Subject: Reception robots for our rental fleet

We rent equipment to hotels, trade fairs and bank branches. Our clients keep asking for a wheeled reception robot that greets visitors, leads them to a desk and shows menus on a touch screen at its chest. Its head, with a display for a face, should turn 45 degrees and nod 15 degrees each way. It should have arms, but they needn't handle anything. We expect to take 150 a year.

The robots go out every week and come back scuffed, so we want to change a broken screen ourselves with hand tools. The screen is our usual 19.5 inch one: 482 x 312 mm, 4 kg, VESA 100, with its sockets in the middle of the back. People will press its corner with 30 N and lean on it with 150 N. Allow 100 N down on the head or on an arm, and 50 N from a trolley anywhere on the lower shell.

It should drive at 1.2 m/s and run eight hours at an average of 80 W. Our sites have 5 degree ramps and 10 mm sills. It must charge itself at the docks we own, which touch two contacts 48 mm apart, 125 mm above the floor. It travels upright in cases of 650 x 650 x 1,700 mm inside, and two people lift it, so 55 kg is the limit.

It must notice people and furniture, stop before a stair, and stop if its foot touches anything on any side. We also want a stop button.

Our aim is 7,500 euros each, with the tooling paid back over the first two years. We assume you have the suppliers usual in your trade: moulders, foundries, machine shops, printing bureaus, sheet-metal and tube shops, board assemblers and painters.

---

## What the lobby asks of it

The robot is tall, has a 4 kg screen hung in front and gets leaned on. I plan for 45 kg (441 N).

- **Lean on the screen:** 150 N at its lower edge, 276 mm ahead of the middle, gives 41 N m. Screen and bracket add about 10 N m.
- **Touch on a top corner:** 30 N x 1.12 m = 34 N m of tipping moment.
- **Ramp:** 441 x sin 5° = 38 N, plus about 14 N of rolling drag, makes 52 N.
- **Energy:** 80 W x 8 h = 640 Wh.

The case sets the footprint. A round base of 570 mm leaves at least 37 mm a side for padding, even where sensors and contacts stand out.

## Choices that shape the robot

| Question | Option | Outcome |
|---|---|---|
| Standing | Two wheels and one castor | Wheels 100 ahead of the middle and a castor 222 behind put the tipping edge 100 mm from the centre |
| | Six castors, wheels fixed | At the foot of a 5° ramp the wheels hang 200 x 244 / 444 x tan 5° = 9.6 mm in the air |
| | **Six castors, wheels sprung** | Edge at least 163 mm out; the wheels follow the floor |
| Spine | One 20 x 40 profile | A lean on the screen's corner (150 N x 0.24 m) bends it sideways by about 12 mm |
| | **Two, 110 mm apart** | Chest frames tie them; cables rise between them |
| Shells | Injection moulded | A torso mould at some 50,000 euros adds 170 to each of 300 robots |
| | **Vacuum formed** | Tools cost a small part of that |
| Arms | Driven shoulders | More motors and pinch points for no task |
| | **Fixed** | One steel yoke carries both |

The price aim decides the shells.

## Wheels that keep their grip

Each 140 mm hub motor sits on a swing arm 175 mm long under the base plate. The spring (2.5 mm wire, 33.5 mean diameter, 10 coils) has about 1.03 N/mm. Squeezed from 155 to 107 mm it gives 50 N, and wheel and arm add about 30 N. The two tyres therefore press with 160 N and grip with about 96 N at a friction of 0.6, against the ramp's 52 N.

The wheel moves 14 mm down and 11 mm up, so the 9.6 mm that it drops at a ramp's foot fits, and so do the 5 mm that it rises at the crest. The tyre runs 63 mm outside the arm: 80 N x 63 mm over bushes 26 mm apart is about 195 N on each.

| Axis | Needs | Has |
|---|---|---|
| Wheel | 52 N x 0.07 m / 2 = 1.8 N m | 3 N m rated, 8 peak |
| Head turn | 0.016 kg m² x 10.5 rad/s² = 0.2 N m | 1.8 N m rated, 5.4 peak |
| Head nod | 1.6 kg x 9.81 x 0.07 m x sin 15° = 0.3 N m | 1.8 N m rated, 5.4 peak |

## Screen, chest and arms

The 51 N m from the screen splits over two columns: 26 N m / 2,500 mm³ = 10 MPa. Two identical 3 mm chest frames clasp the columns. The front one takes the screen arm, the back one the fan. The screen leans back 20° on a VESA bracket.

The yoke is 5 mm S355. With 100 N on a fingertip, 151 mm ahead of its leg, the 32 mm wide leg sees 15,100 / 133 = 113 MPa; the tip also stands 88 mm inward, which adds 10.

## A hollow neck

Power and data must reach the head without showing, so the neck shaft is a tube, 25 mm outside and 16 inside. The servo has to stand beside it and drives it through a 2:1 spur pair. That also doubles the servo's 1 N m, less losses.

A visitor leaning on the back of the head tips it to its stop, where 100 N x 0.178 m makes 18 N m. The shaft sees 14 MPa, and its two 6805 bearings, 34 mm apart, about 520 N each. The nod axis has the same gearing. Hard stops stand 5° beyond the turn and 2° beyond the nod. A ball under the chin fills the head's opening as it nods.

## What each family is made of

| Pieces | Material | Process |
|---|---|---|
| Base plate, brackets, trays, clips, neck fork | Mild steel, 2 to 4 mm | Laser, most bent |
| Yoke, axle caps | S355 | Laser; yoke bent |
| Deck, arches, chest and head frames, neck plate | 5052 sheet | Laser; some bent |
| Columns | 6063 profile | Sawn, tapped, drilled |
| Swing arms, pivot blocks, yaw stop | 6061 | Milled |
| Neck shaft, housing, posts, tie bars, large gears | 6061 | Turned; gears hobbed |
| Pinions | Brass | Turned, hobbed |
| Skirt, torso, head, rim, visor | ABS | Vacuum formed, routed |
| Forearms, hands | PA6 | Rotationally moulded |
| Lap strips, ear rims, neck ball | PA12 | Sintered |
| Slot window, ear panels, neck sleeve | Acrylic | Laser cut, window bent hot; sleeve turned |
| Face window | PC | Vacuum formed |

Forming asks for draft: 2.6° on the sides of the waist box, and 1.5° and 3° on the head's halves. It also gives open edges, so printed strips behind the seams keep neighbouring shells flush.

## Seeing, stopping and charging

A laser scanner looks out through a dark slot 179 mm above the floor. Eight ultrasonic sensors cover other heights, and four floor sensors look for stairs. The grey rim round the foot floats on rubber buffers and works eight microswitches.

The stop button brakes the wheels, cuts the neck servos at once and drops the motor relay a second later. Releasing it starts nothing.

The 24 V, 40 Ah pack holds 960 Wh. Its 56 cells of 5 Ah, 21 mm across and 70 high, stand in six staggered rows of about 217 x 116 mm, inside a case of 230 x 130 x 100 mm; at 70 g each they make 3.9 of its 4.6 kg. Motors, servos, driver, computer, sensors, displays and castors are bought.

## Leads, assembly and service

Leads pass the deck in grommets, climb between the columns and enter the head with slack. Each motor lead has a raised loop for the wheel's travel.

The chassis is built first, then the deck with its electronics, the skirt on its arches, the chest frames, neck, torso and head. The screen goes on last and comes off with four screws and two plugs. The ears pull off their magnets to reach the head's screws. A battery change takes longer: rear skirt, dock panel and battery stop come off first.

## Check against the brief

The brakes, outriggers, touch strip and lifting grips named here aren't in the model below yet, and hold up its release.

| Target | Verdict |
|---|---|
| 150 a year | Met: about three a week, and no piece needs an injection mould |
| Transport case | Met with the outriggers off: 570 x 575 mm of 650 x 650 without the touch strip, 1,515 of 1,700 high at full nod |
| 55 kg | About 45 kg by estimate, without brakes and outriggers; to be weighed with them. Two people need grips to lift it by, fixed to the base plate or columns |
| 1.2 m/s | Met: 164 rpm of the motor's 270; down a ramp it is held to 0.9 m/s |
| Eight hours | Met: 960 Wh / 80 W = 12 h with a new pack, and 960 Wh x 0.8 / 80 W = 9.6 h with one that has lost a fifth of its capacity; a 30 Ah pack would miss it after losing a ninth |
| 5° ramp | Met by calculation: at the foot the lowered wheels still grip with 2 x 70 N x 0.6 = 84 N against 52; at the crest they rise 5 of their 11 mm |
| 10 mm sill | Missed from standstill: the front castor has to lift the robot's front, so it carries about 154 N and needs 206 N of push; the tyres grip with 96. With a run-up, to be tested. Castors that could climb it don't fit under the base plate; may the buyer's sites lay 5° wedges at their sills? |
| Head 45° and 15° each way | Met: the stops stand at 50° and 17° |
| Screen, VESA 100, own repair | Met with hex keys: four M5 screws free the screen with its bracket, four M4 part the two |
| Existing docks | Contacts met: 48 mm apart, 125 mm up; finding the dock by itself to be tested |
| 30 and 150 N on the screen | Columns met: 10 MPa, and about 13 more from a lean on the corner, against 170 for 6063-T6. It doesn't tip: 150 N x 0.36 m = 54 N m at the lower corner, against at least 441 N x 0.163 m = 72. Chest frame, with its fan hole, and bracket have yet to be worked out; screen arm and clamped shell to be tested |
| 100 N on head | Neck shaft met: 14 MPa against some 240 for 6061-T6; shell to be tested. At the head's edge the load overpowers the nod servo and ends on the stop; whether the servo's gears survive that needs a trial |
| 100 N on arm | Yoke met: 123 MPa against 355; the nuts in the forearm and the hand's bond to be tested |
| 50 N on lower shell | Clips met only at their own height: 50 N x 45 mm / 14 mm³ = 161 MPa against S235's 235. The skirt's edge, 30 mm lower, levers more on to them: to be worked out, and the clips thickened if need be; shells to be tested |
| People and furniture | To be tested |
| Greeting, leading, menus | Camera, microphones, loudspeakers and touch screen are aboard; the software has to be written and tried |
| Stop before a stair | To be tested, and tight: the front sensors look 15° down from 190 mm up and see 717 mm ahead of the front castor; braking takes 380, which leaves 0.28 s to react. At 20° they would see 187 mm less, which leaves only 0.12 s. Shiny floors are to be tested too. Down a 5° ramp the slope takes 38 N of the wheels' 2 x 3 N m / 0.07 m = 86 N, so there it may do only 0.9 m/s. Behind, they look straight down, 34 mm beyond the trailing castor's axle, so it may only creep backwards |
| Stop on touch, any side | Missed: the rim is sensed ahead and astern, not on its flanks, and only below 90 mm. A pressure-sensing strip must run round the rim and lower skirt, at a height to be worked out, and round the outriggers, with a gap for the dock: the charging contacts stand only 3 mm proud of the rim, whose switches feel there already |
| Stop button | Met on the level, on the upper back: from 1.2 m/s it stands in 0.63 s, within the relay's second; missed on a ramp: without a brake it rolls off once the relay drops |
| 7,500 euros | Not costed: parts, assembly and tooling, spread over 300 robots, must be priced before release |

Trade-offs, all still open:

- The wheels have no parking brake, so the robot must not be left on a ramp. Each needs a spring-applied one that holds over 38 N x 0.07 m / 2 = 1.3 N m without power, with a hand release; whether it fits in the hub, or in the 23 mm between tyre and arm, has to be checked.
- Braking stays at rated torque, where the tyres are already about to slip, as it lightens the trailing wheels; harder, on a floor with more grip, the castors behind lift. The 380 mm must be measured on smooth floors, and the speed cut if it grows.
- With the castors blocked, about 50 N sideways at 1.4 m height (441 N x 0.163 m / 1.4 m) tips it. A wider base would help, but would use up the padding in the case. Outriggers that come off for transport must catch it instead, with feet just clear of the floor and room for the dock between them; their reach has to be worked out from a visitor's push, their height from ramps and sills.

design.py (build123d, millimetres) builds the pieces and their assembly, and ends with product, the parts list, where each made piece names the folder of its shop programs. Its other words: bodies: what moves as one, the first standing still; joins: how the copies of a body hold; joints: a tree, each at 0 in the pose drawn; flexible: thin and springy; stops: copies that meet at the end of a range; couples: gears, screws, belts and cables; rolls: how it runs on the floor; springs: their two ends; cables: drawn only; order: each copy with the way it comes from, and how far; show: about six seconds of the product at work; along: threaded on before the wire is fixed; yearly: how many are made in a year; spec: the ratings, loads, sizes and flows of such a product; drives: what moves each axis; tolerances: datums, sizes and fits that matter, by piece. Part 1 of 4:

FILE: design.py
"""Wheeled reception robot with a chest screen. It faces -y; +x is its left hand."""
import functools
import itertools
import math

from build123d import *


# ---------------------------------------------------------------- outer skin
WALL, THIN_WALL, FILM = 3, 2.5, 2  # formed body shells; head; collar, visor and face window
BOND, SEAM, PAINT = 0.2, 0.3, 0.15  # bond line; half the gap between two shells; primer and paint under a screw's head
EDGE_BREAK = 0.4  # on the cut edges of the arch frames and the base plate
SKIRT = [(8, 285, 285), (90, 285, 285), (172, 284, 284), (254, 279, 277), (336, 268, 261), (418, 251, 238), (500, 228, 210), (582, 197, 179), (664, 163, 142), (746, 126, 100)]  # z, half width, half depth
SKIRT_FOOT, SKIRT_TOP = 90, 672
ARCH_X, ARCH_T, ARCH_BAND = 217, 6, 14  # the arch frames show as grey lines between the skirt's panels
CLEAT_Z, CLEAT_W, CLEAT_FOOT, CLEAT_LEG, CLEAT_ANGLE = ((147, 266, 315), (180, 315)), 26, 42, 30, 41  # tie the panels to the arches, in front and behind
CLEAT_BOLTS, CLEAT_SLOT, CLEAT_NUT, PILOT = (31, 14), 8, 17, {2.9: 2.3, 3.5: 2.8}  # the slots let one cleat slide up to its panel at every height
WEDGE_TIP, WEDGE_L, WEDGE_SLOPE, WEDGE_R, WEDGE_BOLT = 2, 32, 33, 270, 23  # from the panel's inside
STRIP_W, STRIP_T, STRIP_BOSS, STRIP_BOLT_Y, INSERT = 36, 3, 8, 10, (4, 6)  # lap strips behind the seams at y = 0
HIP_SPAN, FLANK_SPAN, FLANK_BOLT_Z, ARM_STRIP, ARM_BOLT_Z = (550, 660), (682, 1000), (700, 860), (200, 1032), 1050
SLOT_LOW, SLOT_HIGH, SLOT_END, SLOT_R = 161, 198, 40, 283  # scanner slot; it ends behind the middle
RIM_LOW, RIM_TOP, RIM_R_TOP, RIM_R_LOW, RIM_EDGE = 37, 89.5, 285, 282, 6
RIM_OPENING, RIM_LUG, RIM_BOLT_R, RIM_BOLT_ANGLES, BUFFER = 270, 14, 254, (17, 140), (15, 15)  # the rim is the bumper and floats on rubber buffers
BUMPER_ANGLES, BUMPER_R, BUMPER_STOP_R, BUMPER_STOP_D, BUMPER_STOP_X = (45, 135, 17, 164), 268.7, 278, 240, 3  # its switches, and the base plate's lobes that end its travel
COLLAR_TOP, COLLAR_OPENING = 675.5, (200, 150, 40)
COLLAR_EDGE = [(0, -182), (50, -174), (95, -149), (130, -110), (158, -57), (169, 5), (148, 74), (89, 126), (0, 148)]  # its lower edge from above, left half
TORSO = [(530, 156, 125), (666, 158, 126), (802, 161, 127), (938, 166, 129), (1075, 172, 131), (1212, 178, 133), (1348, 184, 135)]  # z, half width, half depth
TORSO_FOOT, TORSO_TOP = 676, 1212
SHOULDER = [(100, 1207, 100, 1087, 84), (130, 1207, 130, 1087, 72), (160, 1207, 160, 1087, 61), (190, 1206, 190, 1087, 53), (238, 1197, 197, 1086, 47),
            (268, 1162, 204, 1081, 43), (277, 1112, 209, 1071, 39), (279, 1066, 211, 1050, 36), (281, 1020, 213, 1020, 34), (282, 985, 214, 985, 33)]  # outer x, z; inner x, z; half depth
SHOULDER_BLEND = 15
PAD_Y, PAD_LOW, PAD_HIGH, PAD_RAMP = 110, 860, 1120, (30, 40)  # flats behind the screen and on the back
WAIST_W, WAIST_H, WAIST_Y, WAIST_Z, WAIST_LEAN, WAIST_EDGE = 304, 156, -184, 702, 8, 6
WAIST_BOX_W, WAIST_DRAFT = 298, 2.6  # a little narrower than its glass, so that its sides leave the tool
WAIST_GLASS_T, WAIST_TAPE = 3, 0.2  # bonding tape
DECK_Z, DECK_SLOPE, DECK_EDGE, DECK_DRAFT = 1230, 4.5, 4, 3
LINER_Z, LINER_T, LINER_BAND, LINER_HUB, LINER_SPOKE, LINER_BOLT_R, LINER_ANGLE, LINER_RELIEF, LINER_LEAD = 1205, 10, 12, 104, 24, 40, 30, 3, 10  # carries the shoulder deck
MIC_Z, MIC_PITCH, MIC_D = 1185, 32, 7
ARM_X, ARM_Z, ARM_TOE_IN, ARM_WALL, HAND_WALL = 247, 1020, 27, 5, 3.5
FOREARM = [(33, 30, -35, 30, 34), (34, 0, -34, 0, 34), (36, -36, -32, -26, 34), (40, -76, -31, -43, 34), (33, -112, -33, -52, 34), (2, -131, -39, -57, 33),
           (-38, -123, -49, -58, 30), (-80, -105, -70, -52, 26), (-124, -84, -104, -39, 23)]  # outer y, z; inner y, z; half width
CUFF_Y, CUFF_Z, CUFF_RISE = -88, -73, 22
CUFF_PIN, CUFF_HOLE = (6, 16), 6.1  # locates the hand while it is bonded
HAND = [(-20, 26, 25), (7, 25, 24), (34, 22, 20), (61, 22, 16), (88, 27, 13), (115, 23, 11), (142, 16, 10)]  # along it, half height, half width; behind the screen
HAND_L, HAND_TIP = 115, 8
SCREEN_W, SCREEN_H, SCREEN_T, SCREEN_R, SCREEN_HUMP = 482, 312, 14, 6, (340, 220, 30)
SCREEN_Y, SCREEN_Z, SCREEN_LEAN = -223, 1012, 20
LCD_W, LCD_H, LCD_UP, LCD_MASK = 430, 239, 11, 4
SONAR_PITCH, SONAR_HOLE, SONAR_BEZEL, SONAR_DEEP = 24, 20, 27, 18
RING_SONAR_Z, RING_SONAR_ANGLE, SKIRT_SONAR_Z, WAIST_SONAR = 120, 44, 458, (-124, 724)
REAR_SONAR_Z, REAR_SONAR_ANGLE = 270, 166
SLEEVE_D, SLEEVE_WALL, SLEEVE_TOP, SLEEVE_FLOOR, SLEEVE_HOLE = 84, 3, 1280, 4, 43
SLEEVE_FOOT_D, SLEEVE_FLARE, FLUTES, FLUTE_D, FLUTE_DEEP = 88, (1229, 1235), 32, 10, 0.6
BALL_R, BALL_WALL, BALL_LOW, BALL_GAP = 72, 2, 1257.5, 1  # the ball under the chin, which fills the head's opening at any nod
BALL_TOP, BALL_SLOPE, BALL_NOTCH, BALL_FLOOR, BALL_BOLTS = 1307, 11, (46, 33), 6, (22, 16)  # inside the head
HEAD_FRONT = [(0, 1262), (-40, 1264), (-75, 1271), (-101, 1292), (-116, 1335), (-122, 1390), (-116, 1442), (-98, 1480), (-62, 1497), (0, 1502)]  # side view: y, z
HEAD_REAR = [(0, 1262), (25, 1266), (55, 1281), (92, 1312), (130, 1370), (146, 1430), (136, 1476), (100, 1495), (50, 1500), (0, 1502)]
HEAD_ROWS = [(0, 1, 1), (25, 0.997, 0.992), (50, 0.988, 0.963), (72, 0.968, 0.905), (90, 0.92, 0.81)]  # x, and how the side view shrinks there in y and z
HEAD_MID, HEAD_SIDE, HEAD_EDGE = 1385, 87, 4
HEAD_DRAFT = {-1: 1.5, 1: 3}  # the front leaves a hollow tool, the rear a raised one
NECK_HOLE, NECK_HOLE_Y = (62, 66.5), 6  # half width and half length; it lies about 2 off the ball
VISOR_W, VISOR_LOW, VISOR_BACK = 122, 1291, -15
FACE_W, FACE_H, FACE_Z, FACE_LAP = 106, 144, 1372, 3
EAR = [(-45, 1289), (-85, 1303), (-106, 1345), (-112, 1395), (-105, 1440), (-82, 1468), (-30, 1479), (40, 1480), (100, 1474), (131, 1450), (130, 1405), (103, 1350), (60, 1312), (10, 1292)]
EAR_X, EAR_RIM, EAR_LEDGE, EAR_T, EAR_BEVEL, EAR_DEEP = 92.5, 7, 3, 2, 2.5, 14
MAGNET, MAGNET_HOLE, MAGNET_CORNERS = (6, 2), 6.1, (0, 6, 7, 12)  # the ears pull off to reach the head's screws

# ---------------------------------------------------------------- chassis
BASE_Z, BASE_T, BASE_R = 70, 4, 272
BASE_TOP = BASE_Z + BASE_T
WHEEL_D, WHEEL_W, WHEEL_X = 140, 46, 190  # 5.5 inch hub motors
AXLE_Z = WHEEL_D / 2
AXLE_D, AXLE_FLATS, AXLE_REACH = 16, 13, 80
CASTORS = [(0, -222), (185, -123), (-185, -123), (185, 123), (-185, 123), (0, 222)]
CASTOR_TRAIL = [0, 25, 155, 90, 90, 90]  # degrees from +x
CARRIER_X, CARRIER_W, SWING_L, SWING_Z = 127, 34, 175, 56  # each wheel trails on a swing arm under the base plate
SWING_BOSS, SWING_NOSE, SWING_BEAM, CARRIER_CORNER = 12, 25, (-8, 6), 6.5  # from its pivot
SWING_PIN, SWING_PRESS, SWING_PLAY = (10, 60), 0.02, 0.3
BLOCK_W, BLOCK_ENDS, BLOCK_WEB, BLOCK_BOLTS, BLOCK_TAP, BLOCK_PIN = 60, (-41, 19), 12, (48, 26), 14, (5, 20)  # the fork of that pivot
CLAMP_FRONT, CLAMP_RELIEF, CARRIER_TOP, SQUEEZE = 44, 31, 22, 0.5  # from the axle
CAP_L, CAP_T, CAP_BOLTS, CARRIER_TAP, PILLAR_TAP = 48, 10, (20, 31), 16, 17
NOTCH_X, NOTCH_FRONT, NOTCH_BACK = 78, 54, 30
SPRING_D, SPRING_WIRE, SPRING_COILS, SPRING_FREE = 36, 2.5, 10, 155  # 50 N as fitted and 35 N at full droop; the castors carry the rest
SEAT_T, SEAT_H, SEAT_SPIGOT, SEAT_TAP = 3, 12, 30, 10
BUSH_BORE, BUSH_D, BUSH_L, BUSH_FLANGE, BUSH_T = 10.05, 12, 10, 18, 1  # the bore as fitted
POSTS, POST_D = [(52, -165), (-52, -165), (158, 175), (-158, 175)], 16  # in the scanner's blind quarter
MAIN_Z, MAIN_T, MAIN_R, MAIN_FLANGE = 205, 3, 262, 33  # main deck
MAIN_TOP = MAIN_Z + MAIN_T
SPRING_Z, SPRING_TOP = AXLE_Z + CARRIER_TOP + SEAT_T, MAIN_Z - SEAT_T
SPRING_L = SPRING_TOP - SPRING_Z
SKIRT_BOLT_Y, SKIRT_BOLT_Z = 45, 226
GROMMETS, GROMMET_HOLE, ACCESS_D = [(-20, 0), (20, 0), (0, -34), (-80, 226), (-40, 226), (80, 226), (100, -40)], 20, 10
BATTERY, BATTERY_Y, FOAM_T, FOAM_GAP, SHEET, PLATE = (230, 130, 100), 125, 3, 2, 2, 3  # 24 V 40 Ah pack; thin and thick sheet
BATTERY_Z, TRAY_W, TRAY_BACK, TRAY_LIP = 91, 110, 95, 22  # the pack slides out to the rear, over the rim
PAD, BATTERY_STOP_FOOT, BATTERY_STOP_BOLTS = (180, 40), 26, (60, 83)
STRAP_W, STRAP_FOOT, STRAP_BOLTS = 60, 144, (268, 36)
DRIVER, DRIVER_Y, DRIVER_BOLTS, DRIVER_PORT_H = (150, 97, 31), -100, (142, 60), 16
MOTOR_LEAD_D, CORD_GRIP_X = 5, 92  # the grip stands in line with the driver's socket
SLACK_OUT, SLACK_IN, SLACK_TOP = 130, 76, 130  # corners of the raised S in each motor lead, which takes the wheel's travel
SCANNER_Y, SCANNER_Z, SCANNER_W, SCANNER_H, SCANNER_BOLTS, STAND_W, STAND_FOOT = -228, 132, 50, 70, 40, 70, 58  # beam 47 above its foot
STAND_BOLT_X = 49
SENSOR, SENSOR_BOLTS, SENSOR_EYE = (40, 12, 10), 30, (18, 8)  # floor sensors
AHEAD_AT, AHEAD_TILT, ASTERN_AT = (110, -222), 15, (92, 234)  # two look through the scanner's slot at the floor 0.7 m ahead, two straight down behind
TAB_FOOT, TAB_LEG, TAB_SEAT, TAB_BOLTS = 22, 19, 11, (24, 14)  # the brackets of the first two
COMPUTER, COMPUTER_Y, COMPUTER_BOLTS = (150, 90, 45), -105, (166, 60)
ROUTER, ROUTER_AT, ROUTER_BOLTS = (56, 80, 24), (145, -112), 94
BOARD_T, BOARD_Z, BOARD_MARGIN, BOARD_CORNER = 1.6, MAIN_Z + 12, 5, 3
POWER_BOARD, POWER_AT, CONTROL_BOARD, CONTROL_AT = (170, 130), (-58, 130), (110, 80), (90, 130)
DOCK_Y, DOCK_W, DOCK_TOP, DOCK_FOOT, DOCK_BOLTS = 270, 140, 192, 34, (40, 248)  # rear panel with the charging contacts
DOCK_FOOT_W, DOCK_STEP, DOCK_STEP_R = 104, 22, 4  # it is narrower behind the rim, which needs room to give
DOCK_BLOCK, DOCK_Z, DOCK_BLOCK_BOLT_X, DOCK_TAP, CONTACT, CONTACT_X, CONTACT_SUNK = (116, 30, 16), 125, 51, 10, (36, 20, 4), 24, 2
SWITCH_X, SWITCH_Z, HATCH = 40, 166, (132, 82, 145)  # power button, charging socket and the window round them
CLIP_ANGLES, CLIP_R, CLIP_W, CLIP_Z, CLIP_BOLTS, CLIP_PAD = (147, 24), 277.6, 30, 120, (256, 16), (16, 4)  # hold the rear skirt and back the base ring

# ---------------------------------------------------------------- column and chest
COLUMN_X, COLUMN_W, COLUMN_TOP, COLUMN_TAP = 55, 20, 1180, 19  # 20 x 40 profile, slot 6
COLUMN_SIDE = COLUMN_X + COLUMN_W / 2
GROOVE_W, GROOVE_LIP, GROOVE_WIDE, GROOVE_STRAIGHT, GROOVE_DEEP = 6.2, 1.8, 11, 3.4, 6.5
ANGLE_W, ANGLE_LEG, ANGLE_BOLT = 40, 36, 24
DATUM_PIN, FRAME_PIN_Z, YOKE_PIN_Z = (4, 20), 1060, 1146  # pins in the columns set the heights of chest frames and yoke
FRAME_LOW, FRAME_TOP, FRAME_BOLT_Z, FRAME_WINDOW = 740, 1115, (770, 1085), (50, 250, 10)
FRAME_Y = PAD_Y - WALL
SHELL_BOLT_X, SHELL_BOLT_Z = 38, (915, 1045)
FAN_Z, FAN_S, FAN_T, FAN_P, FAN_BORE, FAN_HUB, FAN_FL = 980, 80, 25, 71.5, 76.4, 35, 4
VENT_D, VENT_PITCH, SOUND_D, SOUND_GRID = 6, 9, 8, (12, 12, 6, 3)
STOP_Z, STOP_HOLE, STOP_ROOM, LEAD_HOLE = 1085, 22.3, 50, 30
SPEAKER, SPEAKER_X, SPEAKER_BACK, SPEAKER_BOLTS, GASKET = (110, 45, 25), 62, 30, 100, (88, 44, 5)  # sealed boxes on the floor of the waist
AMP, AMP_Z, AMP_BOLTS, READER = (70, 36, 18), 828, 82, (90, 60, 10)
YOKE_T, YOKE_LOW, YOKE_H, YOKE_LEG, YOKE_FOOT_R, ARM_BOLTS = 5, 1118, 30, 32, 29, (-6, 20)  # shoulder yoke
YOKE_TOP, YOKE_EAR, YOKE_BOLT_Z, YOKE_BEND = 1176, 24, (1126, 1166), 8
VESA, ARM_HALF, ARM_SPAN, TILT_BOLT, BRACKET_LEG = 100, 60, (900, 1060), (22, 40), 34  # screen mount, VESA 100

# ---------------------------------------------------------------- neck and head
NECK_PLATE_T, NECK_PLATE = 5, (150, 116, 12)
HOUSING_Z, HOUSING_TOP, HOUSING_D, PILOT_D, PILOT_L, HOUSING_BORE, HOUSING_PCD = COLUMN_TOP + NECK_PLATE_T, 1222, 64, 41, 4, 34, 52
YAW_BEARING, YAW_INNER, PITCH_BEARING, PITCH_INNER, PITCH_FLANGE = (25, 37, 7), 28.8, (8, 16, 5), 10.6, (18, 1)  # 6805 and F688
SHAFT_LOW, SHAFT_TOP, SHAFT_BORE, SHAFT_HEAD, SHAFT_SHOULDER, SHAFT_PILOT, SHAFT_PCD, SHAFT_FLAT = 1151, 1288, 16, 40, 28.5, 20, 30, 0.8
CLIP_GROOVE, CLIP_SLOT, CLIP_T = 23.9, 1.3, 1.2  # DIN 471
MODULE, GEAR_TEETH, PINION_TEETH, GEAR_W, BACKLASH, PINION_BORE = 1, 60, 30, 8, 0.1, 7
CENTRES = MODULE * (GEAR_TEETH + PINION_TEETH) / 2
SERVO, SERVO_AX, SERVO_UP, SERVO_EARS, SERVO_EAR_T, SERVO_BOLTS = (40.4, 20, 36.7), 10.1, 10, 54.5, 2.5, (49.5, 10)  # standard servo case
SERVO_FACE, HORN_D, HORN_T, HORN_PCD = 17, 20, 5, 14
HORN_PILOT, FIT, SERVO_PIN, SERVO_PRESS = 2, 0.03, (4.5, 8), 0.02  # the pinion sits on the horn's rim, and each servo's ears slip over two solid dowels
SERVO_PIN_HOLE, SERVO_PIN_ZONE = SERVO_PIN[0] - SERVO_PRESS, 0.05  # reamed, and its position tolerance
GEAR_Z = COLUMN_TOP - SERVO_FACE - GEAR_W
GEAR_HUB, SET_SCREW_Z, SET_SCREW, DOG, DOG_HOLE = 38, 1171, (6, 10), (4, 3), 4.2  # ISO 4028
YAW_STOP, YAW_STOP_Y, YAW_STOP_BOLTS, YAW_STOP_TAP, LUG_R, LUG_W, LUG_SWEEP, STOP_SLOT = (28, 22, 16), -31, (9, -36), 10, 24, 4, 8, 5
YAW, PITCH, YAW_OVERRUN, PITCH_OVERRUN = 45, 15, 5, 2  # the servos' ranges, and how far past them the hard stops stand
PITCH_Z, FORK_HALF, FORK_W, FORK_TOP, FORK_T = 1314, 35, 44, 1416, 4
TIE_D, TIE_R, TIE_TAP = 10, 95, 9  # the head frame's tie bars, from the pitch axis
CHEEK_X, CHEEK_BACK, FACE_PLATE_Y, FACE_PLATE_SPAN = 71, 62, -82, (1300, 1470)  # head frame
PIVOT_HUB, PIVOT_HUB_L, PIVOT_BODY, PIVOT_SHOULDER, PIVOT_PCD, PIVOT_TAP = 30, 9, 14, 10.5, 22, 10
SPIGOT, SPIGOT_SLOT, END_FLOAT = (8, 1.8), 8.1, 0.5  # the head frame drops over the pivots' spigots
HEAD_BOLT_Y, HEAD_BOLT_Z, HEAD_STANDOFF = (-52, 25), (1350, 1430), 10  # under the ears
EAR_LIGHT_Z, EAR_LIGHT_HOLE, EAR_LIGHT_Y, EAR_LEAD_HOLE = 1390, 36, 24, 10
DISPLAY, DISPLAY_BOLTS, DISPLAY_BOARD = (116, 156, 6), (104, 124), (70, 90, 8)
CAMERA_Z, CAMERA_BOLTS, CAMERA_HOLE = 1461, 30, 10
CAMERA_STANDOFF, CAMERA_STUD, CAMERA_TAP = 6, 3, 4.5  # two standoffs bring the wide-angle lens up to the visor

# ---------------------------------------------------------------- bought parts
HUB_R, HUB_W, STATOR_R, STATOR_W, TYRE_EDGE = 56, 42, 49, 24, 9
CASTOR_D, CASTOR_W, CASTOR_OFF, CASTOR_HEAD, CASTOR_CUP, CASTOR_T, CASTOR_KING, CASTOR_STEM, CASTOR_HUB, CASTOR_AXLE = 50, 18, 22, 36, 4, 2, 12, (8, 15), 22, 6
SCANNER_BEAM, SCANNER_CAP, EAR_TAB = 47, 46, 2  # EAR_TAB: the fixing ears of the bought cases
MIC_CASE, MIC_Y, MIC_TIPS, MIC_BOOT = (120, 8, 16), -120, (-126, -130.5), 2
SONAR_EYE, SONAR_PUPIL, SONAR_PROUD = 16, 11, 2
SCREEN_EYE_Z, SCREEN_EYE_D, SCREEN_GLASS = 149, 4, 1  # the camera in its border
SCREEN_DOT, SCREEN_DOT_D, SCREEN_FRAME, SCREEN_SEAM = (205, -131), 7, 2.5, 0.6  # the remote control's window, and the seam round the glass
SWITCH, SWITCH_BOLTS, SWITCH_LEVER = (27.8, 15.9, 10.3), (11.1, 5.15), (-11.5, 26, 7)  # V3 microswitch; its lever's hinge, length and slope
RECEIVER, PORT = (12, 20, 17, 4), (5.6, 13, 4)  # the dock's infrared receiver; the sockets of bought units
STOP_BUTTON, STOP_HEAD, STOP_BLOCKS, STOP_TRAVEL = (22, 13, 29.5, 11), (40, 19, 39), (19.7, 38, 47), 5
BUTTON, BUTTON_CAP, BUTTON_TRAVEL = (19, 16, 22, 2, 30), 14.5, 2.5
SOCKET = (16, 11.5, 19, 2.5, 7.5)  # GX16
NECK_LIGHT, EAR_LIGHT, CAMERA, LENS = (74, 60, 1.6), (90, 12, 8), (36, 12, 6), (9, 22)
POWER_PLUGS = {"battery": (-62, 54), "charger": (-35, 57), "dock": (-20, 57), "button": (14, 56), "driver": (-62, -54), "stop": (-12, -46), "fan": (74, 10), "amplifier": (74, 18), "screen": (74, 26),
               "computer": (74, 40), "control": (72, -48)}  # on the board
CONTROL_PLUGS = {"power": (-47, 5), "computer": (-36, -31), "driver": (-20, -32), "yaw": (-6, -33), "pitch": (7, -33), "neck light": (21, -33), "ear lights": (35, -33), "receiver": (48, -17),
                 **{f"sonar {k + 1}": (-35 + 14 * k, 33) for k in range(6)}, "sonar 7": (48, 13), "sonar 8": (48, -2),
                 **{f"floor {k + 1}": (-22 + 10 * k, 19) for k in range(4)}, **{f"bumper {k + 1}": (19 + 9 * (k % 2), 20 - 7 * (k // 2)) for k in range(4)}}

CLEAR = {2: 2.4, 3: 3.4, 3.5: 3.8, 4: 4.5, 5: 5.5, 6: 6.6, 8: 9}
PITCHES = {2: 0.4, 3: 0.5, 4: 0.7, 5: 0.8, 6: 1, 8: 1.25}
CLINCH = {3: (4.2, 6.3, 1.5), 4: (5.4, 7.9, 2), 5: (6.4, 8.7, 2)}  # hole, body, its height
STANDOFF_HOLE = {3: 4.2, 4: 7.1}
RIVET_NUT = (7, 10, 1, 14.5)  # M5: hole, head, its height, length behind it
YAW_PRESS, PITCH_PRESS, BUSH_PRESS = 0.02, 0.01, 0.04  # bearing seats N7 and M7; the bushes as sold
X, Y, Z = Vector(1, 0, 0), Vector(0, 1, 0), Vector(0, 0, 1)
UP, DOWN = (Align.CENTER, Align.CENTER, Align.MIN), (Align.CENTER, Align.CENTER, Align.MAX)
SIDES = (1, -1)


# ================================================================ places and features
def sin(degrees):
    return math.sin(math.radians(degrees))


def cos(degrees):
    return math.cos(math.radians(degrees))


def tan(degrees):
    return math.tan(math.radians(degrees))


def at(point, way=Z, across=None):
    """A place whose z axis points that way."""
    way = Vector(way).normalized()
    return Plane(point, x_dir=across or (Y if abs(way.X) > 0.999 else X - way * way.X), z_dir=way).location


def spot(place, *point):
    return (place * Pos(*point)).position


def grid(a, b, centre=(0, 0)):
    return [(centre[0] + i * a / 2, centre[1] + j * b / 2) for i in SIDES for j in SIDES]


def circle_of(pcd, count, start=45):
    return [(pcd / 2 * cos(start + 360 * k / count), pcd / 2 * sin(start + 360 * k / count)) for k in range(count)]


def from_front(radius, angle):
    return (radius * sin(angle), -radius * cos(angle))


def slab(x=(-900, 900), y=(-900, 900), z=(-900, 1900)):
    return Solid.make_box(abs(x[1] - x[0]), abs(y[1] - y[0]), abs(z[1] - z[0]), Plane((min(x), min(y), min(z))))


def holes(d, points):
    """Round holes in the open sketch."""
    with Locations(*points):
        Circle(d / 2, mode=Mode.SUBTRACT)


def drilled(d, depth, way, points):
    with Locations(*[at(p, way) for p in points]):
        Cylinder(d / 2, depth, align=UP, mode=Mode.SUBTRACT)


def pierced(d, way, points, reach=8):
    """Holes through a wall that lies within reach of the points."""
    with Locations(*[at(p, way) for p in points]):
        Cylinder(d / 2, 2 * reach, mode=Mode.SUBTRACT)


def tapped(d, depth, way, points):
    """Blind threads, drilled three pitches deeper."""
    drilled(d, depth, way, points)
    drilled(d - PITCHES[d], depth + 3 * PITCHES[d], way, points)


def outline(*points):
    with BuildSketch() as sketch:
        with BuildLine():
            Polyline(*points, close=True)
        make_face()
    return sketch.sketch


def turned(*points, mode=Mode.ADD):
    """A half section (r, z), turned about z."""
    revolve(Plane.XZ * outline(*points), Axis.Z, mode=mode)


def folded(t, *line, radius=None):
    """The section of a sheet along this middle line. Its inside bend radius is its thickness, unless one is given."""
    with BuildSketch() as sketch:
        with BuildLine():
            FilletPolyline(*line, radius=(radius or t) + t / 2)
        trace(line_width=t)
    return sketch.sketch


def oval(a, b):
    return scale(Sketch([Face(Wire.make_circle(1))]), (a, b, 1), mode=Mode.PRIVATE)


def smooth(points):
    with BuildSketch() as sketch:
        with BuildLine():
            Spline(*points, periodic=True)
        make_face()
    return sketch.sketch


def shrunk(points, by):
    """The points of a closed outline, moved inward."""
    ring = [Vector(p) for p in points]
    turn = math.copysign(1, sum(a.cross(b).Z for a, b in zip(ring, ring[1:] + ring[:1])))
    ways = [((b - p).normalized() + (p - a).normalized()).normalized() for a, p, b in zip(ring[-1:] + ring, ring, ring[1:] + ring[:1])]
    return [p + Z.cross(way) * by * turn for p, way in zip(ring, ways)]


def eased(rows):
    """A further row halfway between each two, on a smooth curve through them."""
    ends = [[2 * p - q for p, q in zip(rows[0], rows[1])], *rows, [2 * p - q for p, q in zip(rows[-1], rows[-2])]]
    halves = [[(9 * (b + c) - a - d) / 16 for a, b, c, d in zip(*ends[k:k + 4])] for k in range(len(rows) - 1)]
    return [row for pair in zip(rows, halves) for row in pair] + [rows[-1]]


def neighbours(rows):
    return zip([rows[0], *rows], rows, [*rows[1:], rows[-1]])


def inset_rows(rows, inset):
    """Ovals (z, half width, half depth), moved inward square to the surface through them."""
    return [(row[0], *(row[i] - inset * math.hypot(1, (high[i] - low[i]) / (high[0] - low[0])) for i in (1, 2))) for low, row, high in neighbours(rows)]


def stack(rows, inset):
    with BuildPart() as body:
        loft([Plane((0, 0, z), x_dir=Y, z_dir=Z) * oval(deep, wide) for z, wide, deep in inset_rows(rows, inset)])
    return body.part


def limb(rows, inset, forward):
    """A bent limb through ovals that reach from its outer to its inner line, in the upright plane along forward."""
    ovals = [(forward * u + Z * v, forward * s + Z * t, half) for u, v, s, t, half in eased(rows)]
    sections = []
    for before, (outer, inner, half), after in neighbours(ovals):
        way = (outer - inner).normalized()
        normal = way.cross(Z.cross(forward))
        run = abs((after[0] + after[1] - before[0] - before[1]).dot(normal)) / 2
        outer, inner = (p + way * sense * inset / abs((after[i] - before[i]).normalized().dot(normal)) for i, p, sense in ((0, outer, -1), (1, inner, 1)))
        sections.append(Plane((outer + inner) / 2, x_dir=-way, z_dir=normal) * oval((outer - inner).length / 2, half - inset * math.hypot(1, (after[2] - before[2]) / run)))
    with BuildPart() as body:
        loft(sections)
    return body.part


# ================================================================ skirt
@functools.cache
def skirt_body(inset=0):
    with BuildPart() as body:
        for z, wide, deep in inset_rows(SKIRT, inset):
            with BuildSketch(Plane.XY.offset(z)):
                Ellipse(wide, deep)
        loft()
    return body.part


def leaving(body, start, way):
    """The point and normal where a line from inside leaves the body."""
    return max(body.find_intersection_points(Axis(start, way)), key=lambda hit: hit[0].dot(way))


def on_skirt(z, angle):
    """The place on the skirt's outside at that height and angle from the front; its z points out."""
    out = Vector(*from_front(1, angle))
    return at(*leaving(skirt_body(), (0, 0, z), out), Z.cross(out))


def against_skirt(place, corners, gap):
    """The place, moved along its x until one of the corners lies that far under the skirt."""
    way = place.x_axis.direction
    points = [spot(place, *corner) for corner in corners]
    return place * Pos(min((leaving(skirt_body(WALL), p - way * 20, way)[0] - p).dot(way) for p in points) - gap, 0)


def cleat_seats(side, end, z):
    """The places of a cleat and its wedge on the two faces of an arch; their x points to its edge."""
    point, normal = leaving(skirt_body(WALL), (side * ARCH_X, 0, z), end * Y)
    out, edges = Vector(0, normal.Y, normal.Z), (CLEAT_W / 2, -CLEAT_W / 2)
    cleat = against_skirt(at(point, -side * X, out), [(u * cos(CLEAT_ANGLE), v, u * sin(CLEAT_ANGLE)) for u in (0, CLEAT_LEG) for v in edges], BOND)
    wedge = against_skirt(at(point + side * X * ARCH_T, side * X, out), [(-u, v, u * tan(WEDGE_SLOPE)) for u in (WEDGE_TIP, WEDGE_L) for v in edges], BOND / 2)
    return cleat, wedge


RING_SONARS = [on_skirt(RING_SONAR_Z, a) for a in (0, RING_SONAR_ANGLE, -RING_SONAR_ANGLE)]
SKIRT_SONAR = on_skirt(SKIRT_SONAR_Z, 0)
WAIST_SONARS = [at((s * (WAIST_BOX_W / 2 + (WAIST_SONAR[0] - WAIST_Y) * tan(WAIST_DRAFT)), *WAIST_SONAR), (s * cos(WAIST_DRAFT), -sin(WAIST_DRAFT), 0), Z) for s in SIDES]
REAR_SONARS = [on_skirt(REAR_SONAR_Z, s * REAR_SONAR_ANGLE) for s in SIDES]
STATIONS = [(s, end, z) for s in SIDES for end, levels in zip((-1, 1), CLEAT_Z) for z in levels]
CLEATS, WEDGES = zip(*[cleat_seats(*station) for station in STATIONS])
WEDGE_HOLES = [(-WEDGE_BOLT, s * CLEAT_BOLTS[1] / 2) for s in SIDES]
CLEAT_NUT_SEAT = Rot(0, -CLEAT_ANGLE, 0) * Pos(CLEAT_NUT, 0, SHEET)
REAR_NUTS = [place * CLEAT_NUT_SEAT for place, (_, end, _) in zip(CLEATS, STATIONS) if end > 0]
REAR_SKIRT_BOLTS = [on_skirt(CLIP_Z, s * CLIP_ANGLES[0]) for s in SIDES] + [at(leaving(skirt_body(), nut.position, -nut.z_axis.direction)[0], -nut.z_axis.direction) for nut in REAR_NUTS]


def sonar_holes(places):
    with Locations(*[place * Pos(s * SONAR_PITCH / 2, 0) for place in places for s in SIDES]):
        Cylinder(SONAR_HOLE / 2, 16, mode=Mode.SUBTRACT)


def skirt_panel(region):
    add(skirt_body() & region)
    add(skirt_body(WALL), mode=Mode.SUBTRACT)


def make_skirt_front():
    with BuildPart() as panel:
        skirt_panel(slab((BOND - ARCH_X, ARCH_X - BOND), (-400, -SEAM), (SLOT_HIGH, SKIRT_TOP)))
        sonar_holes([SKIRT_SONAR])
    return panel.part


def make_base_ring():
    with BuildPart() as panel:
        skirt_panel(slab((BOND - ARCH_X, ARCH_X - BOND), (-400, 0), (SKIRT_FOOT, SLOT_LOW)))
        sonar_holes(RING_SONARS)
    return panel.part


def hatch_window():
    with BuildSketch() as sketch:
        with Locations((0, HATCH[2])):
            RectangleRounded(*HATCH[:2], 10)
    return Plane.XZ * sketch.sketch


def make_skirt_rear():
    with BuildPart() as panel:
        skirt_panel(slab((SEAM - ARCH_X, ARCH_X - SEAM), (SEAM, 400), (SKIRT_FOOT, SKIRT_TOP)))
        extrude(hatch_window(), 400, dir=Y, mode=Mode.SUBTRACT)
        sonar_holes(REAR_SONARS)
        with Locations(*REAR_SKIRT_BOLTS):
            Cylinder(CLEAR[4] / 2, 16, mode=Mode.SUBTRACT)
    return panel.part


def slot_notch():
    with BuildSketch() as sketch:
        with Locations((SLOT_END, SLOT_LOW)):
            RectangleRounded(SLOT_END + 200, SLOT_HIGH - SLOT_LOW, 4, align=(Align.MAX, Align.MIN))
    return Plane.YZ * sketch.sketch


def skirt_side(side):
    with BuildPart() as panel:
        skirt_panel(slab((ARCH_X + ARCH_T + BOND, 400), z=(SKIRT_FOOT, SKIRT_TOP)))
        extrude(slot_notch(), 400, dir=X, mode=Mode.SUBTRACT)
        if side < 0:
            mirror(about=Plane.YZ, mode=Mode.REPLACE)
    return panel.part


def make_skirt_left():
    return skirt_side(1)


def make_skirt_right():
    return skirt_side(-1)


@functools.cache
def make_arch_frame():
    """Lies flat: x is the robot's y, y its height. Its lugs take the cleats and wedges of the skirt's panels."""
    cut = Plane.YZ.offset(ARCH_X + ARCH_T / 3)
    rim, room = (cut.to_local_coords((skirt_body(inset) & slab((cut.origin.X, 400), z=(SKIRT_FOOT, SKIRT_TOP))).faces().sort_by(Axis.X)[0]) for inset in (0, ARCH_BAND))
    lugs = [Location((p.Y, p.Z), math.degrees(math.atan2(way.Z, way.Y))) for p, way in ((place.position, place.x_axis.direction) for place in WEDGES[:len(WEDGES) // 2])]
    behind_window = math.sqrt((SLOT_R - WALL) ** 2 - (ARCH_X + ARCH_T) ** 2) - BOND
    with BuildPart() as frame:
        with BuildSketch(mode=Mode.PRIVATE) as opening:
            add(room)
            with Locations((0, SKIRT_BOLT_Z)):
                Rectangle(400, 28, mode=Mode.SUBTRACT)
            with Locations(*lugs):
                RectangleRounded(2 * WEDGE_L, CLEAT_W + 2, 3, mode=Mode.SUBTRACT)
        with BuildSketch():
            add(rim)
            add(opening.sketch, mode=Mode.SUBTRACT)
            with Locations((-behind_window, SLOT_LOW - BOND)):
                Rectangle(30, SLOT_HIGH - SLOT_LOW + 2 * BOND, align=(Align.MAX, Align.MIN), mode=Mode.SUBTRACT)
            holes(5, [(s * SKIRT_BOLT_Y, SKIRT_BOLT_Z) for s in SIDES])
            holes(CLEAR[3.5], [lug * Pos(*p) for lug in lugs for p in WEDGE_HOLES])
        extrude(amount=ARCH_T)
    return frame.part


@functools.cache
def make_skirt_cleat():
    """Its foot lies on an arch, and its leg behind a panel: bonded to it in front, screwed to it at the back."""
    bend = Vector(-SHEET / 2 * tan(CLEAT_ANGLE / 2), SHEET / 2)
    with BuildPart() as cleat:
        extrude(Plane.XZ * folded(SHEET, (-CLEAT_FOOT, SHEET / 2), bend, bend + Vector(cos(CLEAT_ANGLE), sin(CLEAT_ANGLE)) * CLEAT_LEG), CLEAT_W / 2, both=True)
        with BuildSketch():
            with Locations(*[(-CLEAT_BOLTS[0], s * CLEAT_BOLTS[1] / 2) for s in SIDES]):
                SlotCenterToCenter(CLEAT_SLOT, CLEAR[3.5])
        extrude(amount=SHEET, mode=Mode.SUBTRACT)
        with Locations(CLEAT_NUT_SEAT):
            Cylinder(CLINCH[4][0] / 2, 3 * SHEET, mode=Mode.SUBTRACT)
    return cleat.part


def wedge_section():
    tip, heel = ((-u, u * tan(WEDGE_SLOPE)) for u in (WEDGE_TIP, WEDGE_L))
    with BuildSketch() as section:
        with BuildLine():
            Polyline(tip, (-WEDGE_TIP, 0), (-WEDGE_L, 0), heel)
            RadiusArc(heel, tip, WEDGE_R)
        make_face()
    return Plane.XZ * section.sketch


@functools.cache
def make_skirt_wedge():
    """Screwed to an arch, and bonded behind a side panel."""
    with BuildPart() as wedge:
        extrude(wedge_section(), CLEAT_W / 2, both=True)
        drilled(PILOT[3.5], WEDGE_L, Z, [(*p, 0) for p in WEDGE_HOLES])
    return wedge.part


def lap_strip(body, region, bolts=()):
    """Lies behind a seam of body(inset), bonded to the front shell. The rear shell slides over it, and is screwed to its inserts."""
    add(body(WALL + BOND) & region)
    add(body(WALL + BOND + STRIP_T), mode=Mode.SUBTRACT)
    for seat in (bolt * Pos(0, 0, -WALL - BOND) for bolt in bolts):
        with Locations(seat * Pos(0, 0, -1)):
            Cylinder(INSERT[0] + 0.5, STRIP_BOSS - 1, align=DOWN)
        with Locations(seat):
            Cylinder(INSERT[0] / 2, 2 * STRIP_BOSS + 2, mode=Mode.SUBTRACT)


def strip_region(low, high):
    return slab((0, 400), (-STRIP_W / 2, STRIP_W / 2), (low, high))


@functools.cache
def make_hip_strip():
    with BuildPart() as strip:
        lap_strip(skirt_body, strip_region(*HIP_SPAN))
    return strip.part


SLOT_SWEEP = 2 * (90 + math.degrees(math.asin((SLOT_END - 4) / SLOT_R)))


def make_slot_window():
    """Black acrylic that passes the scanner's 905 nm."""
    with BuildPart() as window:
        with BuildSketch(Plane.XZ.rotated((0, 0, -90 - SLOT_SWEEP / 2))):
            with Locations((SLOT_R, SLOT_LOW + BOND)):
                Rectangle(WALL, SLOT_HIGH - SLOT_LOW - 2 * BOND, align=(Align.MAX, Align.MIN))
        revolve(axis=Axis.Z, revolution_arc=SLOT_SWEEP)
    return window.part


RIM_BOLTS = [from_front(RIM_BOLT_R, s * a) for a in RIM_BOLT_ANGLES for s in SIDES]


def rim_body(inset=0, past=0):
    slope = (RIM_R_TOP - RIM_R_LOW) / (RIM_TOP - RIM_LOW)
    with BuildPart() as body:
        turned((0, RIM_LOW + inset), (RIM_R_LOW - inset * (1 - slope), RIM_LOW + inset), (RIM_R_TOP - inset + past * slope, RIM_TOP + past), (0, RIM_TOP + past))
        fillet(body.edges().filter_by(GeomType.CIRCLE).sort_by(Axis.Z)[0], RIM_EDGE - inset)
    return body.part


def rim_opening():
    with BuildSketch() as sketch:
        Circle(RIM_OPENING)
        with Locations(*[Location(p, math.degrees(math.atan2(p[1], p[0]))) for p in RIM_BOLTS]):
            with Locations((RIM_LUG, 0)):
                SlotCenterToCenter(2 * RIM_LUG, 2 * RIM_LUG, mode=Mode.SUBTRACT)
        fillet([v for v in sketch.vertices() if abs(Vector(v).length - RIM_OPENING) < 0.01 and abs(v.Y) > 1], 6)
    return sketch.sketch


def make_rim():
    with BuildPart() as rim:
        add(rim_body())
        add(rim_body(WALL, 1), mode=Mode.SUBTRACT)
        extrude(rim_opening(), RIM_TOP, dir=Z, mode=Mode.SUBTRACT)
        pierced(CLEAR[4], Z, [(*p, RIM_LOW) for p in RIM_BOLTS])
    return rim.part


COLLAR_RING = COLLAR_EDGE + [(-x, y) for x, y in COLLAR_EDGE[-2:0:-1]]


def collar_body(inset=0, low=560):
    with BuildPart() as body:
        add(skirt_body(inset - FILM - BOND) & slab(z=(low, COLLAR_TOP - inset)))
        fillet(body.faces().sort_by(Axis.Z)[-1].edges(), 2 * FILM - inset)
    return body.part


def collar_plan():
    with BuildSketch() as sketch:
        add(smooth(COLLAR_RING))
        RectangleRounded(*COLLAR_OPENING, mode=Mode.SUBTRACT)
    return sketch.sketch


def collar_half(way):
    """Caps a panel of the skirt and slides in under the torso's foot, which keeps the panel from tilting out."""
    with BuildPart() as collar:
        add(collar_body() & slab(y=(way * SEAM, way * 400)))  # parted in line with the skirt's seam
        add(collar_body(FILM, 550), mode=Mode.SUBTRACT)
        extrude(collar_plan(), TORSO_TOP, dir=Z, mode=Mode.INTERSECT)
    return collar.part


def make_waist_collar():
    return collar_half(-1)


def make_rear_collar():
    return collar_half(1)


# ================================================================ torso and arms
WAIST_FACE = at((0, WAIST_Y + WAIST_H / 2 * sin(WAIST_LEAN), WAIST_Z + WAIST_H / 2 * cos(WAIST_LEAN)), (0, -cos(WAIST_LEAN), sin(WAIST_LEAN)))
SHELL_BOLTS = [(s * SHELL_BOLT_X, z) for s in SIDES for z in SHELL_BOLT_Z]
MICS = [(k - 1.5) * MIC_PITCH for k in range(4)]
WAIST_FLOORS = [WAIST_FACE * Pos(s * SPEAKER_X, -WAIST_H / 2, -SPEAKER_BACK) * Rot(90, 0, 0) for s in SIDES]
SPEAKER_HOLES = [(s * SPEAKER_BOLTS / 2, 0) for s in SIDES]


@functools.cache
def trunk(inset=0):
    return stack(TORSO, inset)


@functools.cache
def upper_arm(inset=0):
    return limb(SHOULDER, inset, X)


def seam_bolts(body, x, levels):
    """On the left side, behind the seam and then in front of it: turned round, a strip serves the right side."""
    return [at(*leaving(body(), (x, y * STRIP_BOLT_Y, z), X), Z) for y in SIDES for z in levels]


FLANK_BOLTS, ARM_SEAM_BOLTS = seam_bolts(trunk, 0, FLANK_BOLT_Z), seam_bolts(upper_arm, ARM_X, [ARM_BOLT_Z])
SEAM_BOLTS = [place for turn in (0, 180) for place in (Rot(0, 0, turn) * bolt for bolt in FLANK_BOLTS + ARM_SEAM_BOLTS) if place.position.Y > 0]


@functools.cache
def chest_body(inset=0):
    """Trunk and upper arms, blended; the arms run on below their ends."""
    arm = upper_arm(inset)
    with BuildPart() as body:
        add(trunk(inset))
        add([arm, arm.mirror(Plane.YZ)])
        fillet([e for e in body.edges() if ARM_Z < e.center().Z < TORSO_TOP and e.bounding_box().size.Y > 100], SHOULDER_BLEND + inset)
    return body.part


def waist_body(inset=0):
    """The box under the screen, with its top and bottom drafted."""
    back, top_draft = -10, 3
    low = spot(WAIST_FACE, 0, inset - WAIST_H / 2, -inset)
    high = spot(WAIST_FACE, 0, WAIST_H / 2 - inset * tan((90 - WAIST_LEAN - top_draft) / 2), -inset)
    half = [WAIST_BOX_W / 2 - inset + (y - WAIST_Y) * tan(WAIST_DRAFT) for y in (2 * WAIST_Y, 0)]
    with BuildPart() as body:
        extrude(Plane.YZ * outline((low.Y, low.Z), (back, low.Z - (back - low.Y) * tan(WAIST_LEAN)), (back, high.Z + (back - high.Y) * tan(top_draft)), (high.Y, high.Z)), WAIST_W, both=True)
        extrude(outline((-half[0], 2 * WAIST_Y), (half[0], 2 * WAIST_Y), (half[1], 0), (-half[1], 0)), TORSO_TOP, dir=Z, mode=Mode.INTERSECT)
        fillet([e for e in body.edges() if e.center().Y < back - 1], WAIST_EDGE - inset)
    return body.part


def torso_half(inset=0, waist=False, back=-SEAM, past=0):
    """What a half shell encloses, facing -y."""
    deep, long = PAD_RAMP
    ease = inset * tan(math.degrees(math.atan2(deep, long)) / 2)
    y, low, high = inset - PAD_Y, PAD_LOW - ease, PAD_HIGH + ease
    with BuildPart() as body:
        add(chest_body(inset) & slab(y=(-300, back), z=(TORSO_FOOT - past, TORSO_TOP - SEAM + past)))
        extrude(Plane.YZ * outline((y, low), (y, high), (y - deep, high + long), (y - deep, low - long)), 200, both=True, mode=Mode.SUBTRACT)
        if waist:
            add(waist_body(inset))
    return body.part


def torso_shell(waist):
    add(torso_half(0, waist))
    add(torso_half(WALL, waist, -SEAM / 2, 1), mode=Mode.SUBTRACT)
    add([slab((s * (ARM_X - 50), s * (ARM_X + 50)), z=(TORSO_FOOT, ARM_Z)) for s in SIDES], mode=Mode.SUBTRACT)
    pierced(CLEAR[5], Y, [(x, -PAD_Y, z) for x, z in SHELL_BOLTS])


def make_torso_front():
    with BuildPart() as shell:
        torso_shell(True)
        pierced(LEAD_HOLE, Y, [(0, -PAD_Y, FAN_Z)])
        pierced(MIC_D, Y, [(x, -TORSO[-2][2], MIC_Z) for x in MICS], 15)
        sonar_holes(WAIST_SONARS)
        with Locations(*WAIST_FLOORS):  # sound holes underneath
            with GridLocations(*SOUND_GRID):
                Cylinder(SOUND_D / 2, 16, mode=Mode.SUBTRACT)
            with Locations(*SPEAKER_HOLES):
                Cylinder(CLEAR[3] / 2, 16, mode=Mode.SUBTRACT)
    return shell.part


def make_torso_rear():
    """Drawn facing -y like the front half, and turned round in the robot."""
    vents = [(0, 0)] + [p for ring in range(1, 5) for p in circle_of(2 * ring * VENT_PITCH, 6 * ring, 0)] + grid(FAN_P, FAN_P)
    with BuildPart() as shell:
        torso_shell(False)
        pierced(VENT_D, Y, [(x, -PAD_Y, FAN_Z + z) for x, z in vents])
        pierced(STOP_HOLE, Y, [(0, -PAD_Y, STOP_Z)])
        with Locations(*[Rot(0, 0, 180) * bolt for bolt in SEAM_BOLTS]):
            Cylinder(CLEAR[3] / 2, 16, mode=Mode.SUBTRACT)
    return shell.part


@functools.cache
def make_flank_strip():
    with BuildPart() as strip:
        lap_strip(trunk, strip_region(*FLANK_SPAN), FLANK_BOLTS)
    return strip.part


@functools.cache
def make_shoulder_strip():
    """Runs over the shoulder and down the outside of the upper arm, clear of the yoke."""
    x, low = ARM_STRIP
    with BuildPart() as strip:
        lap_strip(upper_arm, strip_region(low, TORSO_TOP) - slab((0, x)) - slab((0, ARM_X), z=(low - 1, YOKE_LOW)), ARM_SEAM_BOLTS)
    return strip.part


@functools.cache
def make_speaker_gasket():
    """Seals a loudspeaker to its sound holes; the box's bosses leave it two thirds of its thickness."""
    long, wide, band = GASKET
    with BuildPart() as gasket:
        with BuildSketch():
            RectangleRounded(long, wide, band)
            RectangleRounded(long - 2 * band, wide - 2 * band, 2, mode=Mode.SUBTRACT)
        extrude(amount=FOAM_T)
    return gasket.part


def make_waist_glass():
    with BuildPart() as glass:
        with BuildSketch():
            RectangleRounded(WAIST_W, WAIST_H, 4)
        extrude(amount=WAIST_GLASS_T)
    return glass.part


def deck_body(inset=0, past=0):
    _, a, b = TORSO[-2]
    rise = 50
    with BuildPart() as body:
        add(stack([(TORSO_TOP + h, a - h * tan(DECK_DRAFT), b - h * tan(DECK_DRAFT)) for h in (-past, rise)], inset))
        split(bisect_by=Plane((0, 0, DECK_Z - inset), z_dir=(0, -sin(DECK_SLOPE), cos(DECK_SLOPE))), keep=Keep.BOTTOM)
        fillet(body.faces().filter_by(GeomType.PLANE).sort_by(Axis.Z)[-1].edges(), DECK_EDGE - inset)
    return body.part


def make_shoulder_deck():
    with BuildPart() as deck:
        add(deck_body())
        add(deck_body(WALL, 1), mode=Mode.SUBTRACT)
        pierced(SLEEVE_FOOT_D + 2 * SEAM, Z, [(0, 0, DECK_Z)], 15)
    return deck.part


LINER_HOLES = grid(2 * LINER_BOLT_R * cos(LINER_ANGLE), 2 * LINER_BOLT_R * sin(LINER_ANGLE))

def liner_plan():
    a, b = (half - WALL - SEAM for half in TORSO[-2][1:])
    with BuildSketch() as windows:
        Ellipse(a - LINER_BAND, b - LINER_BAND)
        Circle(LINER_HUB / 2, mode=Mode.SUBTRACT)
        for s in SIDES:
            Rectangle(2 * a, LINER_SPOKE, rotation=s * LINER_ANGLE, mode=Mode.SUBTRACT)
        fillet([v for v in windows.vertices() if abs(v.Y) > 1 < abs(v.X)], 6)
    with BuildSketch() as plan:
        Ellipse(a, b)
        add(windows.sketch, mode=Mode.SUBTRACT)
        holes(HOUSING_D + SEAM, [(0, 0)])
    return plan.sketch


def servo_relief():
    with BuildSketch() as sketch:
        with Locations((SERVO_MID, CENTRES)):
            RectangleRounded(SERVO[0] + 8, SERVO[1] + 24, 6)
    return sketch.sketch


def make_deck_liner():
    """Bonded into the shoulder deck. Its hub sits on the neck housing, and its lower half is the spigot for both halves of the torso."""
    with BuildPart() as liner:
        extrude(liner_plan(), LINER_T, dir=Z)
        extrude(servo_relief(), LINER_RELIEF, dir=Z, mode=Mode.SUBTRACT)
        drilled(CLEAR[4], LINER_T, Z, [(*p, 0) for p in LINER_HOLES])
        drilled(LINER_LEAD, LINER_T, Z, [(*LIGHT_LEAD, 0)])
    return liner.part


CUFF = at((0, CUFF_Y, CUFF_Z), (0, -cos(CUFF_RISE), sin(CUFF_RISE)))
ARMS = [Location((s * ARM_X, 0, ARM_Z - SEAM), (0, 0, -s * ARM_TOE_IN)) for s in SIDES]


def forearm_body(inset=0):
    with BuildPart() as body:
        add(limb(FOREARM, inset, Y) & slab(z=(-200, -inset)))
        add(CUFF * slab((-60, 60), (-45, 45), (-inset, 100)), mode=Mode.SUBTRACT)
    return body.part


@functools.cache
def make_forearm():
    with BuildPart() as arm:
        add(forearm_body())
        add(forearm_body(ARM_WALL), mode=Mode.SUBTRACT)
        pierced(RIVET_NUT[0], Z, [(0, y, 0) for y in ARM_BOLTS])
        with Locations(CUFF):
            Cylinder(CUFF_HOLE / 2, 16, mode=Mode.SUBTRACT)
    return arm.part


def hand_body(inset=0):
    with BuildPart() as body:
        add(stack([(z, wide, high) for z, high, wide in HAND], inset) & slab(z=(inset, HAND_L - inset)))
        fillet(body.faces().sort_by(Axis.Z)[-1].edges(), (HAND_TIP - inset) / 2)
    return body.part


@functools.cache
def make_hand():
    with BuildPart() as hand:
        add(hand_body())
        add(hand_body(HAND_WALL), mode=Mode.SUBTRACT)
        pierced(CUFF_HOLE, Z, [(0, 0, 0)])
    return hand.part


# ================================================================ head shells
@functools.cache
def head_loft(front, inset=0):
    """The front or rear of the head, running on 10 past the seam."""
    line, way = (HEAD_FRONT, -1) if front else (HEAD_REAR, 1)
    rows = [(x, [Vector(y * sy, HEAD_MID + (z - HEAD_MID) * sz) for y, z in line]) for x, sy, sz in [(-x, *r) for x, *r in HEAD_ROWS[:0:-1]] + HEAD_ROWS]
    leave = [Vector(s * way * cos(HEAD_DRAFT[way]), sin(HEAD_DRAFT[way])) for s in SIDES]
    along = list(itertools.accumulate([math.dist(a, b) for a, b in zip(line, line[1:])], initial=0))
    with BuildPart() as body:
        for before, (x, ring), after in neighbours(rows):
            inward = [Z.cross(((b - p).normalized() + (p - a).normalized()).normalized()) * way for a, p, b in zip(ring, ring[1:], ring[2:])]
            points = [p + n * inset * math.hypot(1, (b - a).dot(n) / (after[0] - before[0])) for p, n, a, b in zip(ring, [Y, *inward, -Y], before[1], after[1])]
            with BuildSketch(Plane.YZ.offset(x)):
                with BuildLine():
                    add(Edge.make_spline(points, leave, parameters=along, scale=False))
                    Polyline(points[-1], points[-1] - X * 10 * way, points[0] - X * 10 * way, points[0])
                make_face()
        loft()
    return body.part


def head_flat(y):
    """Half the head's width over the drafted flats under its ears."""
    return HEAD_SIDE - abs(y) * tan(HEAD_DRAFT[1 if y > 0 else -1])


def head_plan(inset=0):
    return outline(*[(s * (head_flat(s * y) - inset), s * y) for s in SIDES for y in (-200, 0, 200)])


def head_half(front, inset=0, seam=SEAM):
    way = -1 if front else 1
    with BuildPart() as body:
        add(head_loft(front, inset) & slab(y=(way * seam, way * 300)))
        extrude(head_plan(inset), 1600, dir=Z, mode=Mode.INTERSECT)
        flats = body.faces().filter_by(GeomType.PLANE).filter_by(lambda f: abs(f.center().X) > HEAD_SIDE / 2)
        fillet([edge for flat in flats for edge in flat.edges() if edge.geom_type != GeomType.LINE], HEAD_EDGE - inset)
    return body.part


def neck_opening(inset=0):
    with BuildSketch() as sketch:
        with Locations((0, NECK_HOLE_Y)):
            Ellipse(*(half - inset for half in NECK_HOLE))
    return sketch.sketch


def face_opening(grow=0, corner=3.5):
    with BuildSketch() as sketch:
        with Locations((0, FACE_Z)):
            RectangleRounded(FACE_W + 2 * grow, FACE_H + 2 * grow, corner)
    return Plane.XZ * sketch.sketch


def camera_opening(grow=0):
    with BuildSketch() as sketch:
        with Locations((0, CAMERA_Z)):
            Circle(CAMERA_HOLE / 2 + grow)
    return Plane.XZ * sketch.sketch


MAGNETS = [Vector(head_flat(p.X) + SEAM / 2, p.X, p.Y) for k, p in enumerate(shrunk(EAR, (EAR_RIM + EAR_LEDGE) / 2)) if k in MAGNET_CORNERS]


def head_shell(front):
    way = -1 if front else 1
    add(head_half(front))
    add(head_half(front, THIN_WALL, SEAM / 2), mode=Mode.SUBTRACT)
    extrude(neck_opening(), PITCH_Z, dir=Z, mode=Mode.SUBTRACT)
    pierced(CLEAR[3], X, [(s * HEAD_SIDE, HEAD_BOLT_Y[way > 0], z) for s in SIDES for z in HEAD_BOLT_Z])
    pierced(EAR_LIGHT_HOLE, X, [(s * HEAD_SIDE, way * EAR_LIGHT_Y, EAR_LIGHT_Z) for s in SIDES])
    pierced(MAGNET_HOLE, X, [(s * p.X, p.Y, p.Z) for s in SIDES for p in MAGNETS if p.Y * way > 0])


def make_head_front():
    with BuildPart() as shell:
        head_shell(True)
        extrude(face_opening(1.5 * FACE_LAP), 200, dir=-Y, mode=Mode.SUBTRACT)
        extrude(camera_opening(2), 200, dir=-Y, mode=Mode.SUBTRACT)
    return shell.part


def make_head_rear():
    with BuildPart() as shell:
        head_shell(False)
    return shell.part


def make_visor():
    with BuildPart() as visor:
        add(head_loft(True, -FILM - BOND) & slab((-VISOR_W / 2, VISOR_W / 2), (-200, VISOR_BACK), (VISOR_LOW, 1600)))
        add(head_loft(True, -BOND), mode=Mode.SUBTRACT)
        extrude(face_opening(), 200, dir=-Y, mode=Mode.SUBTRACT)
        extrude(camera_opening(), 200, dir=-Y, mode=Mode.SUBTRACT)
    return visor.part


def make_face_window():
    with BuildPart() as window:
        add(head_loft(True, 0) & slab((-FACE_W / 2 - FACE_LAP, FACE_W / 2 + FACE_LAP), (-200, -50), (FACE_Z - FACE_H / 2 - FACE_LAP, FACE_Z + FACE_H / 2 + FACE_LAP)))
        add(head_loft(True, FILM), mode=Mode.SUBTRACT)
    return window.part


def ear_rim(side):
    with BuildPart() as rim:
        extrude(Plane.YZ.offset(EAR_X) * smooth(EAR), EAR_DEEP, dir=-X)
        chamfer(rim.faces().sort_by(Axis.X)[-1].edges(), EAR_BEVEL)
        extrude(Plane.YZ.offset(EAR_X) * smooth(shrunk(EAR, EAR_RIM)), EAR_T + BOND, dir=-X, mode=Mode.SUBTRACT)
        extrude(Plane.YZ.offset(EAR_X) * smooth(shrunk(EAR, EAR_RIM + EAR_LEDGE)), EAR_DEEP, dir=-X, mode=Mode.SUBTRACT)
        extrude(head_plan(-SEAM), 1600, dir=Z, mode=Mode.SUBTRACT)
        drilled(MAGNET[0] + BOND, MAGNET[1] + BOND / 2, X, MAGNETS)
        if side < 0:
            mirror(about=Plane.YZ, mode=Mode.REPLACE)
    return rim.part


def make_ear_rim_left():
    return ear_rim(1)


def make_ear_rim_right():
    return ear_rim(-1)


@functools.cache
def make_ear_panel():
    with BuildPart() as panel:
        extrude(smooth(shrunk(EAR, EAR_RIM + SEAM)), EAR_T, dir=Z)
    return panel.part


# ================================================================ chassis
PIVOTS = [(s * CARRIER_X, -SWING_L) for s in SIDES]
CARRIERS = [(s * CARRIER_X, 0) for s in SIDES]
BLOCK_PINS = [(s * BLOCK_BOLTS[0] / 2, BLOCK_ENDS[0] + BLOCK_WEB / 2) for s in SIDES]
BLOCK_HOLES = [p for pivot in PIVOTS for p in grid(*BLOCK_BOLTS, pivot)]
BLOCK_PIN_HOLES = [(x + u, y + v) for x, y in PIVOTS for u, v in BLOCK_PINS]
BUMPER_TURNS = [Rot(0, 0, s * a + 180) * Rot(0, 180 * (s < 0), 0) for a in BUMPER_ANGLES for s in SIDES]  # the right-hand switches lie on their other side, so that every lever points forward
BUMPER_Z = BASE_TOP + SWITCH[2] / 2
BUMPERS = [Pos(0, 0, BUMPER_Z) * turn * Pos(0, BUMPER_R, -SWITCH[2] / 2) for turn in BUMPER_TURNS]
SWITCH_HOLES = [(-s * SWITCH_BOLTS[0], s * SWITCH_BOLTS[1]) for s in SIDES]
BUMPER_HOLES = [spot(place, *p, SWITCH[2] / 2) for place in BUMPERS for p in SWITCH_HOLES]
SENSOR_HOLES = [(s * SENSOR_BOLTS / 2, 0) for s in SIDES]
AHEAD, ASTERN = ([(s * x, y) for s in SIDES] for x, y in (AHEAD_AT, ASTERN_AT))
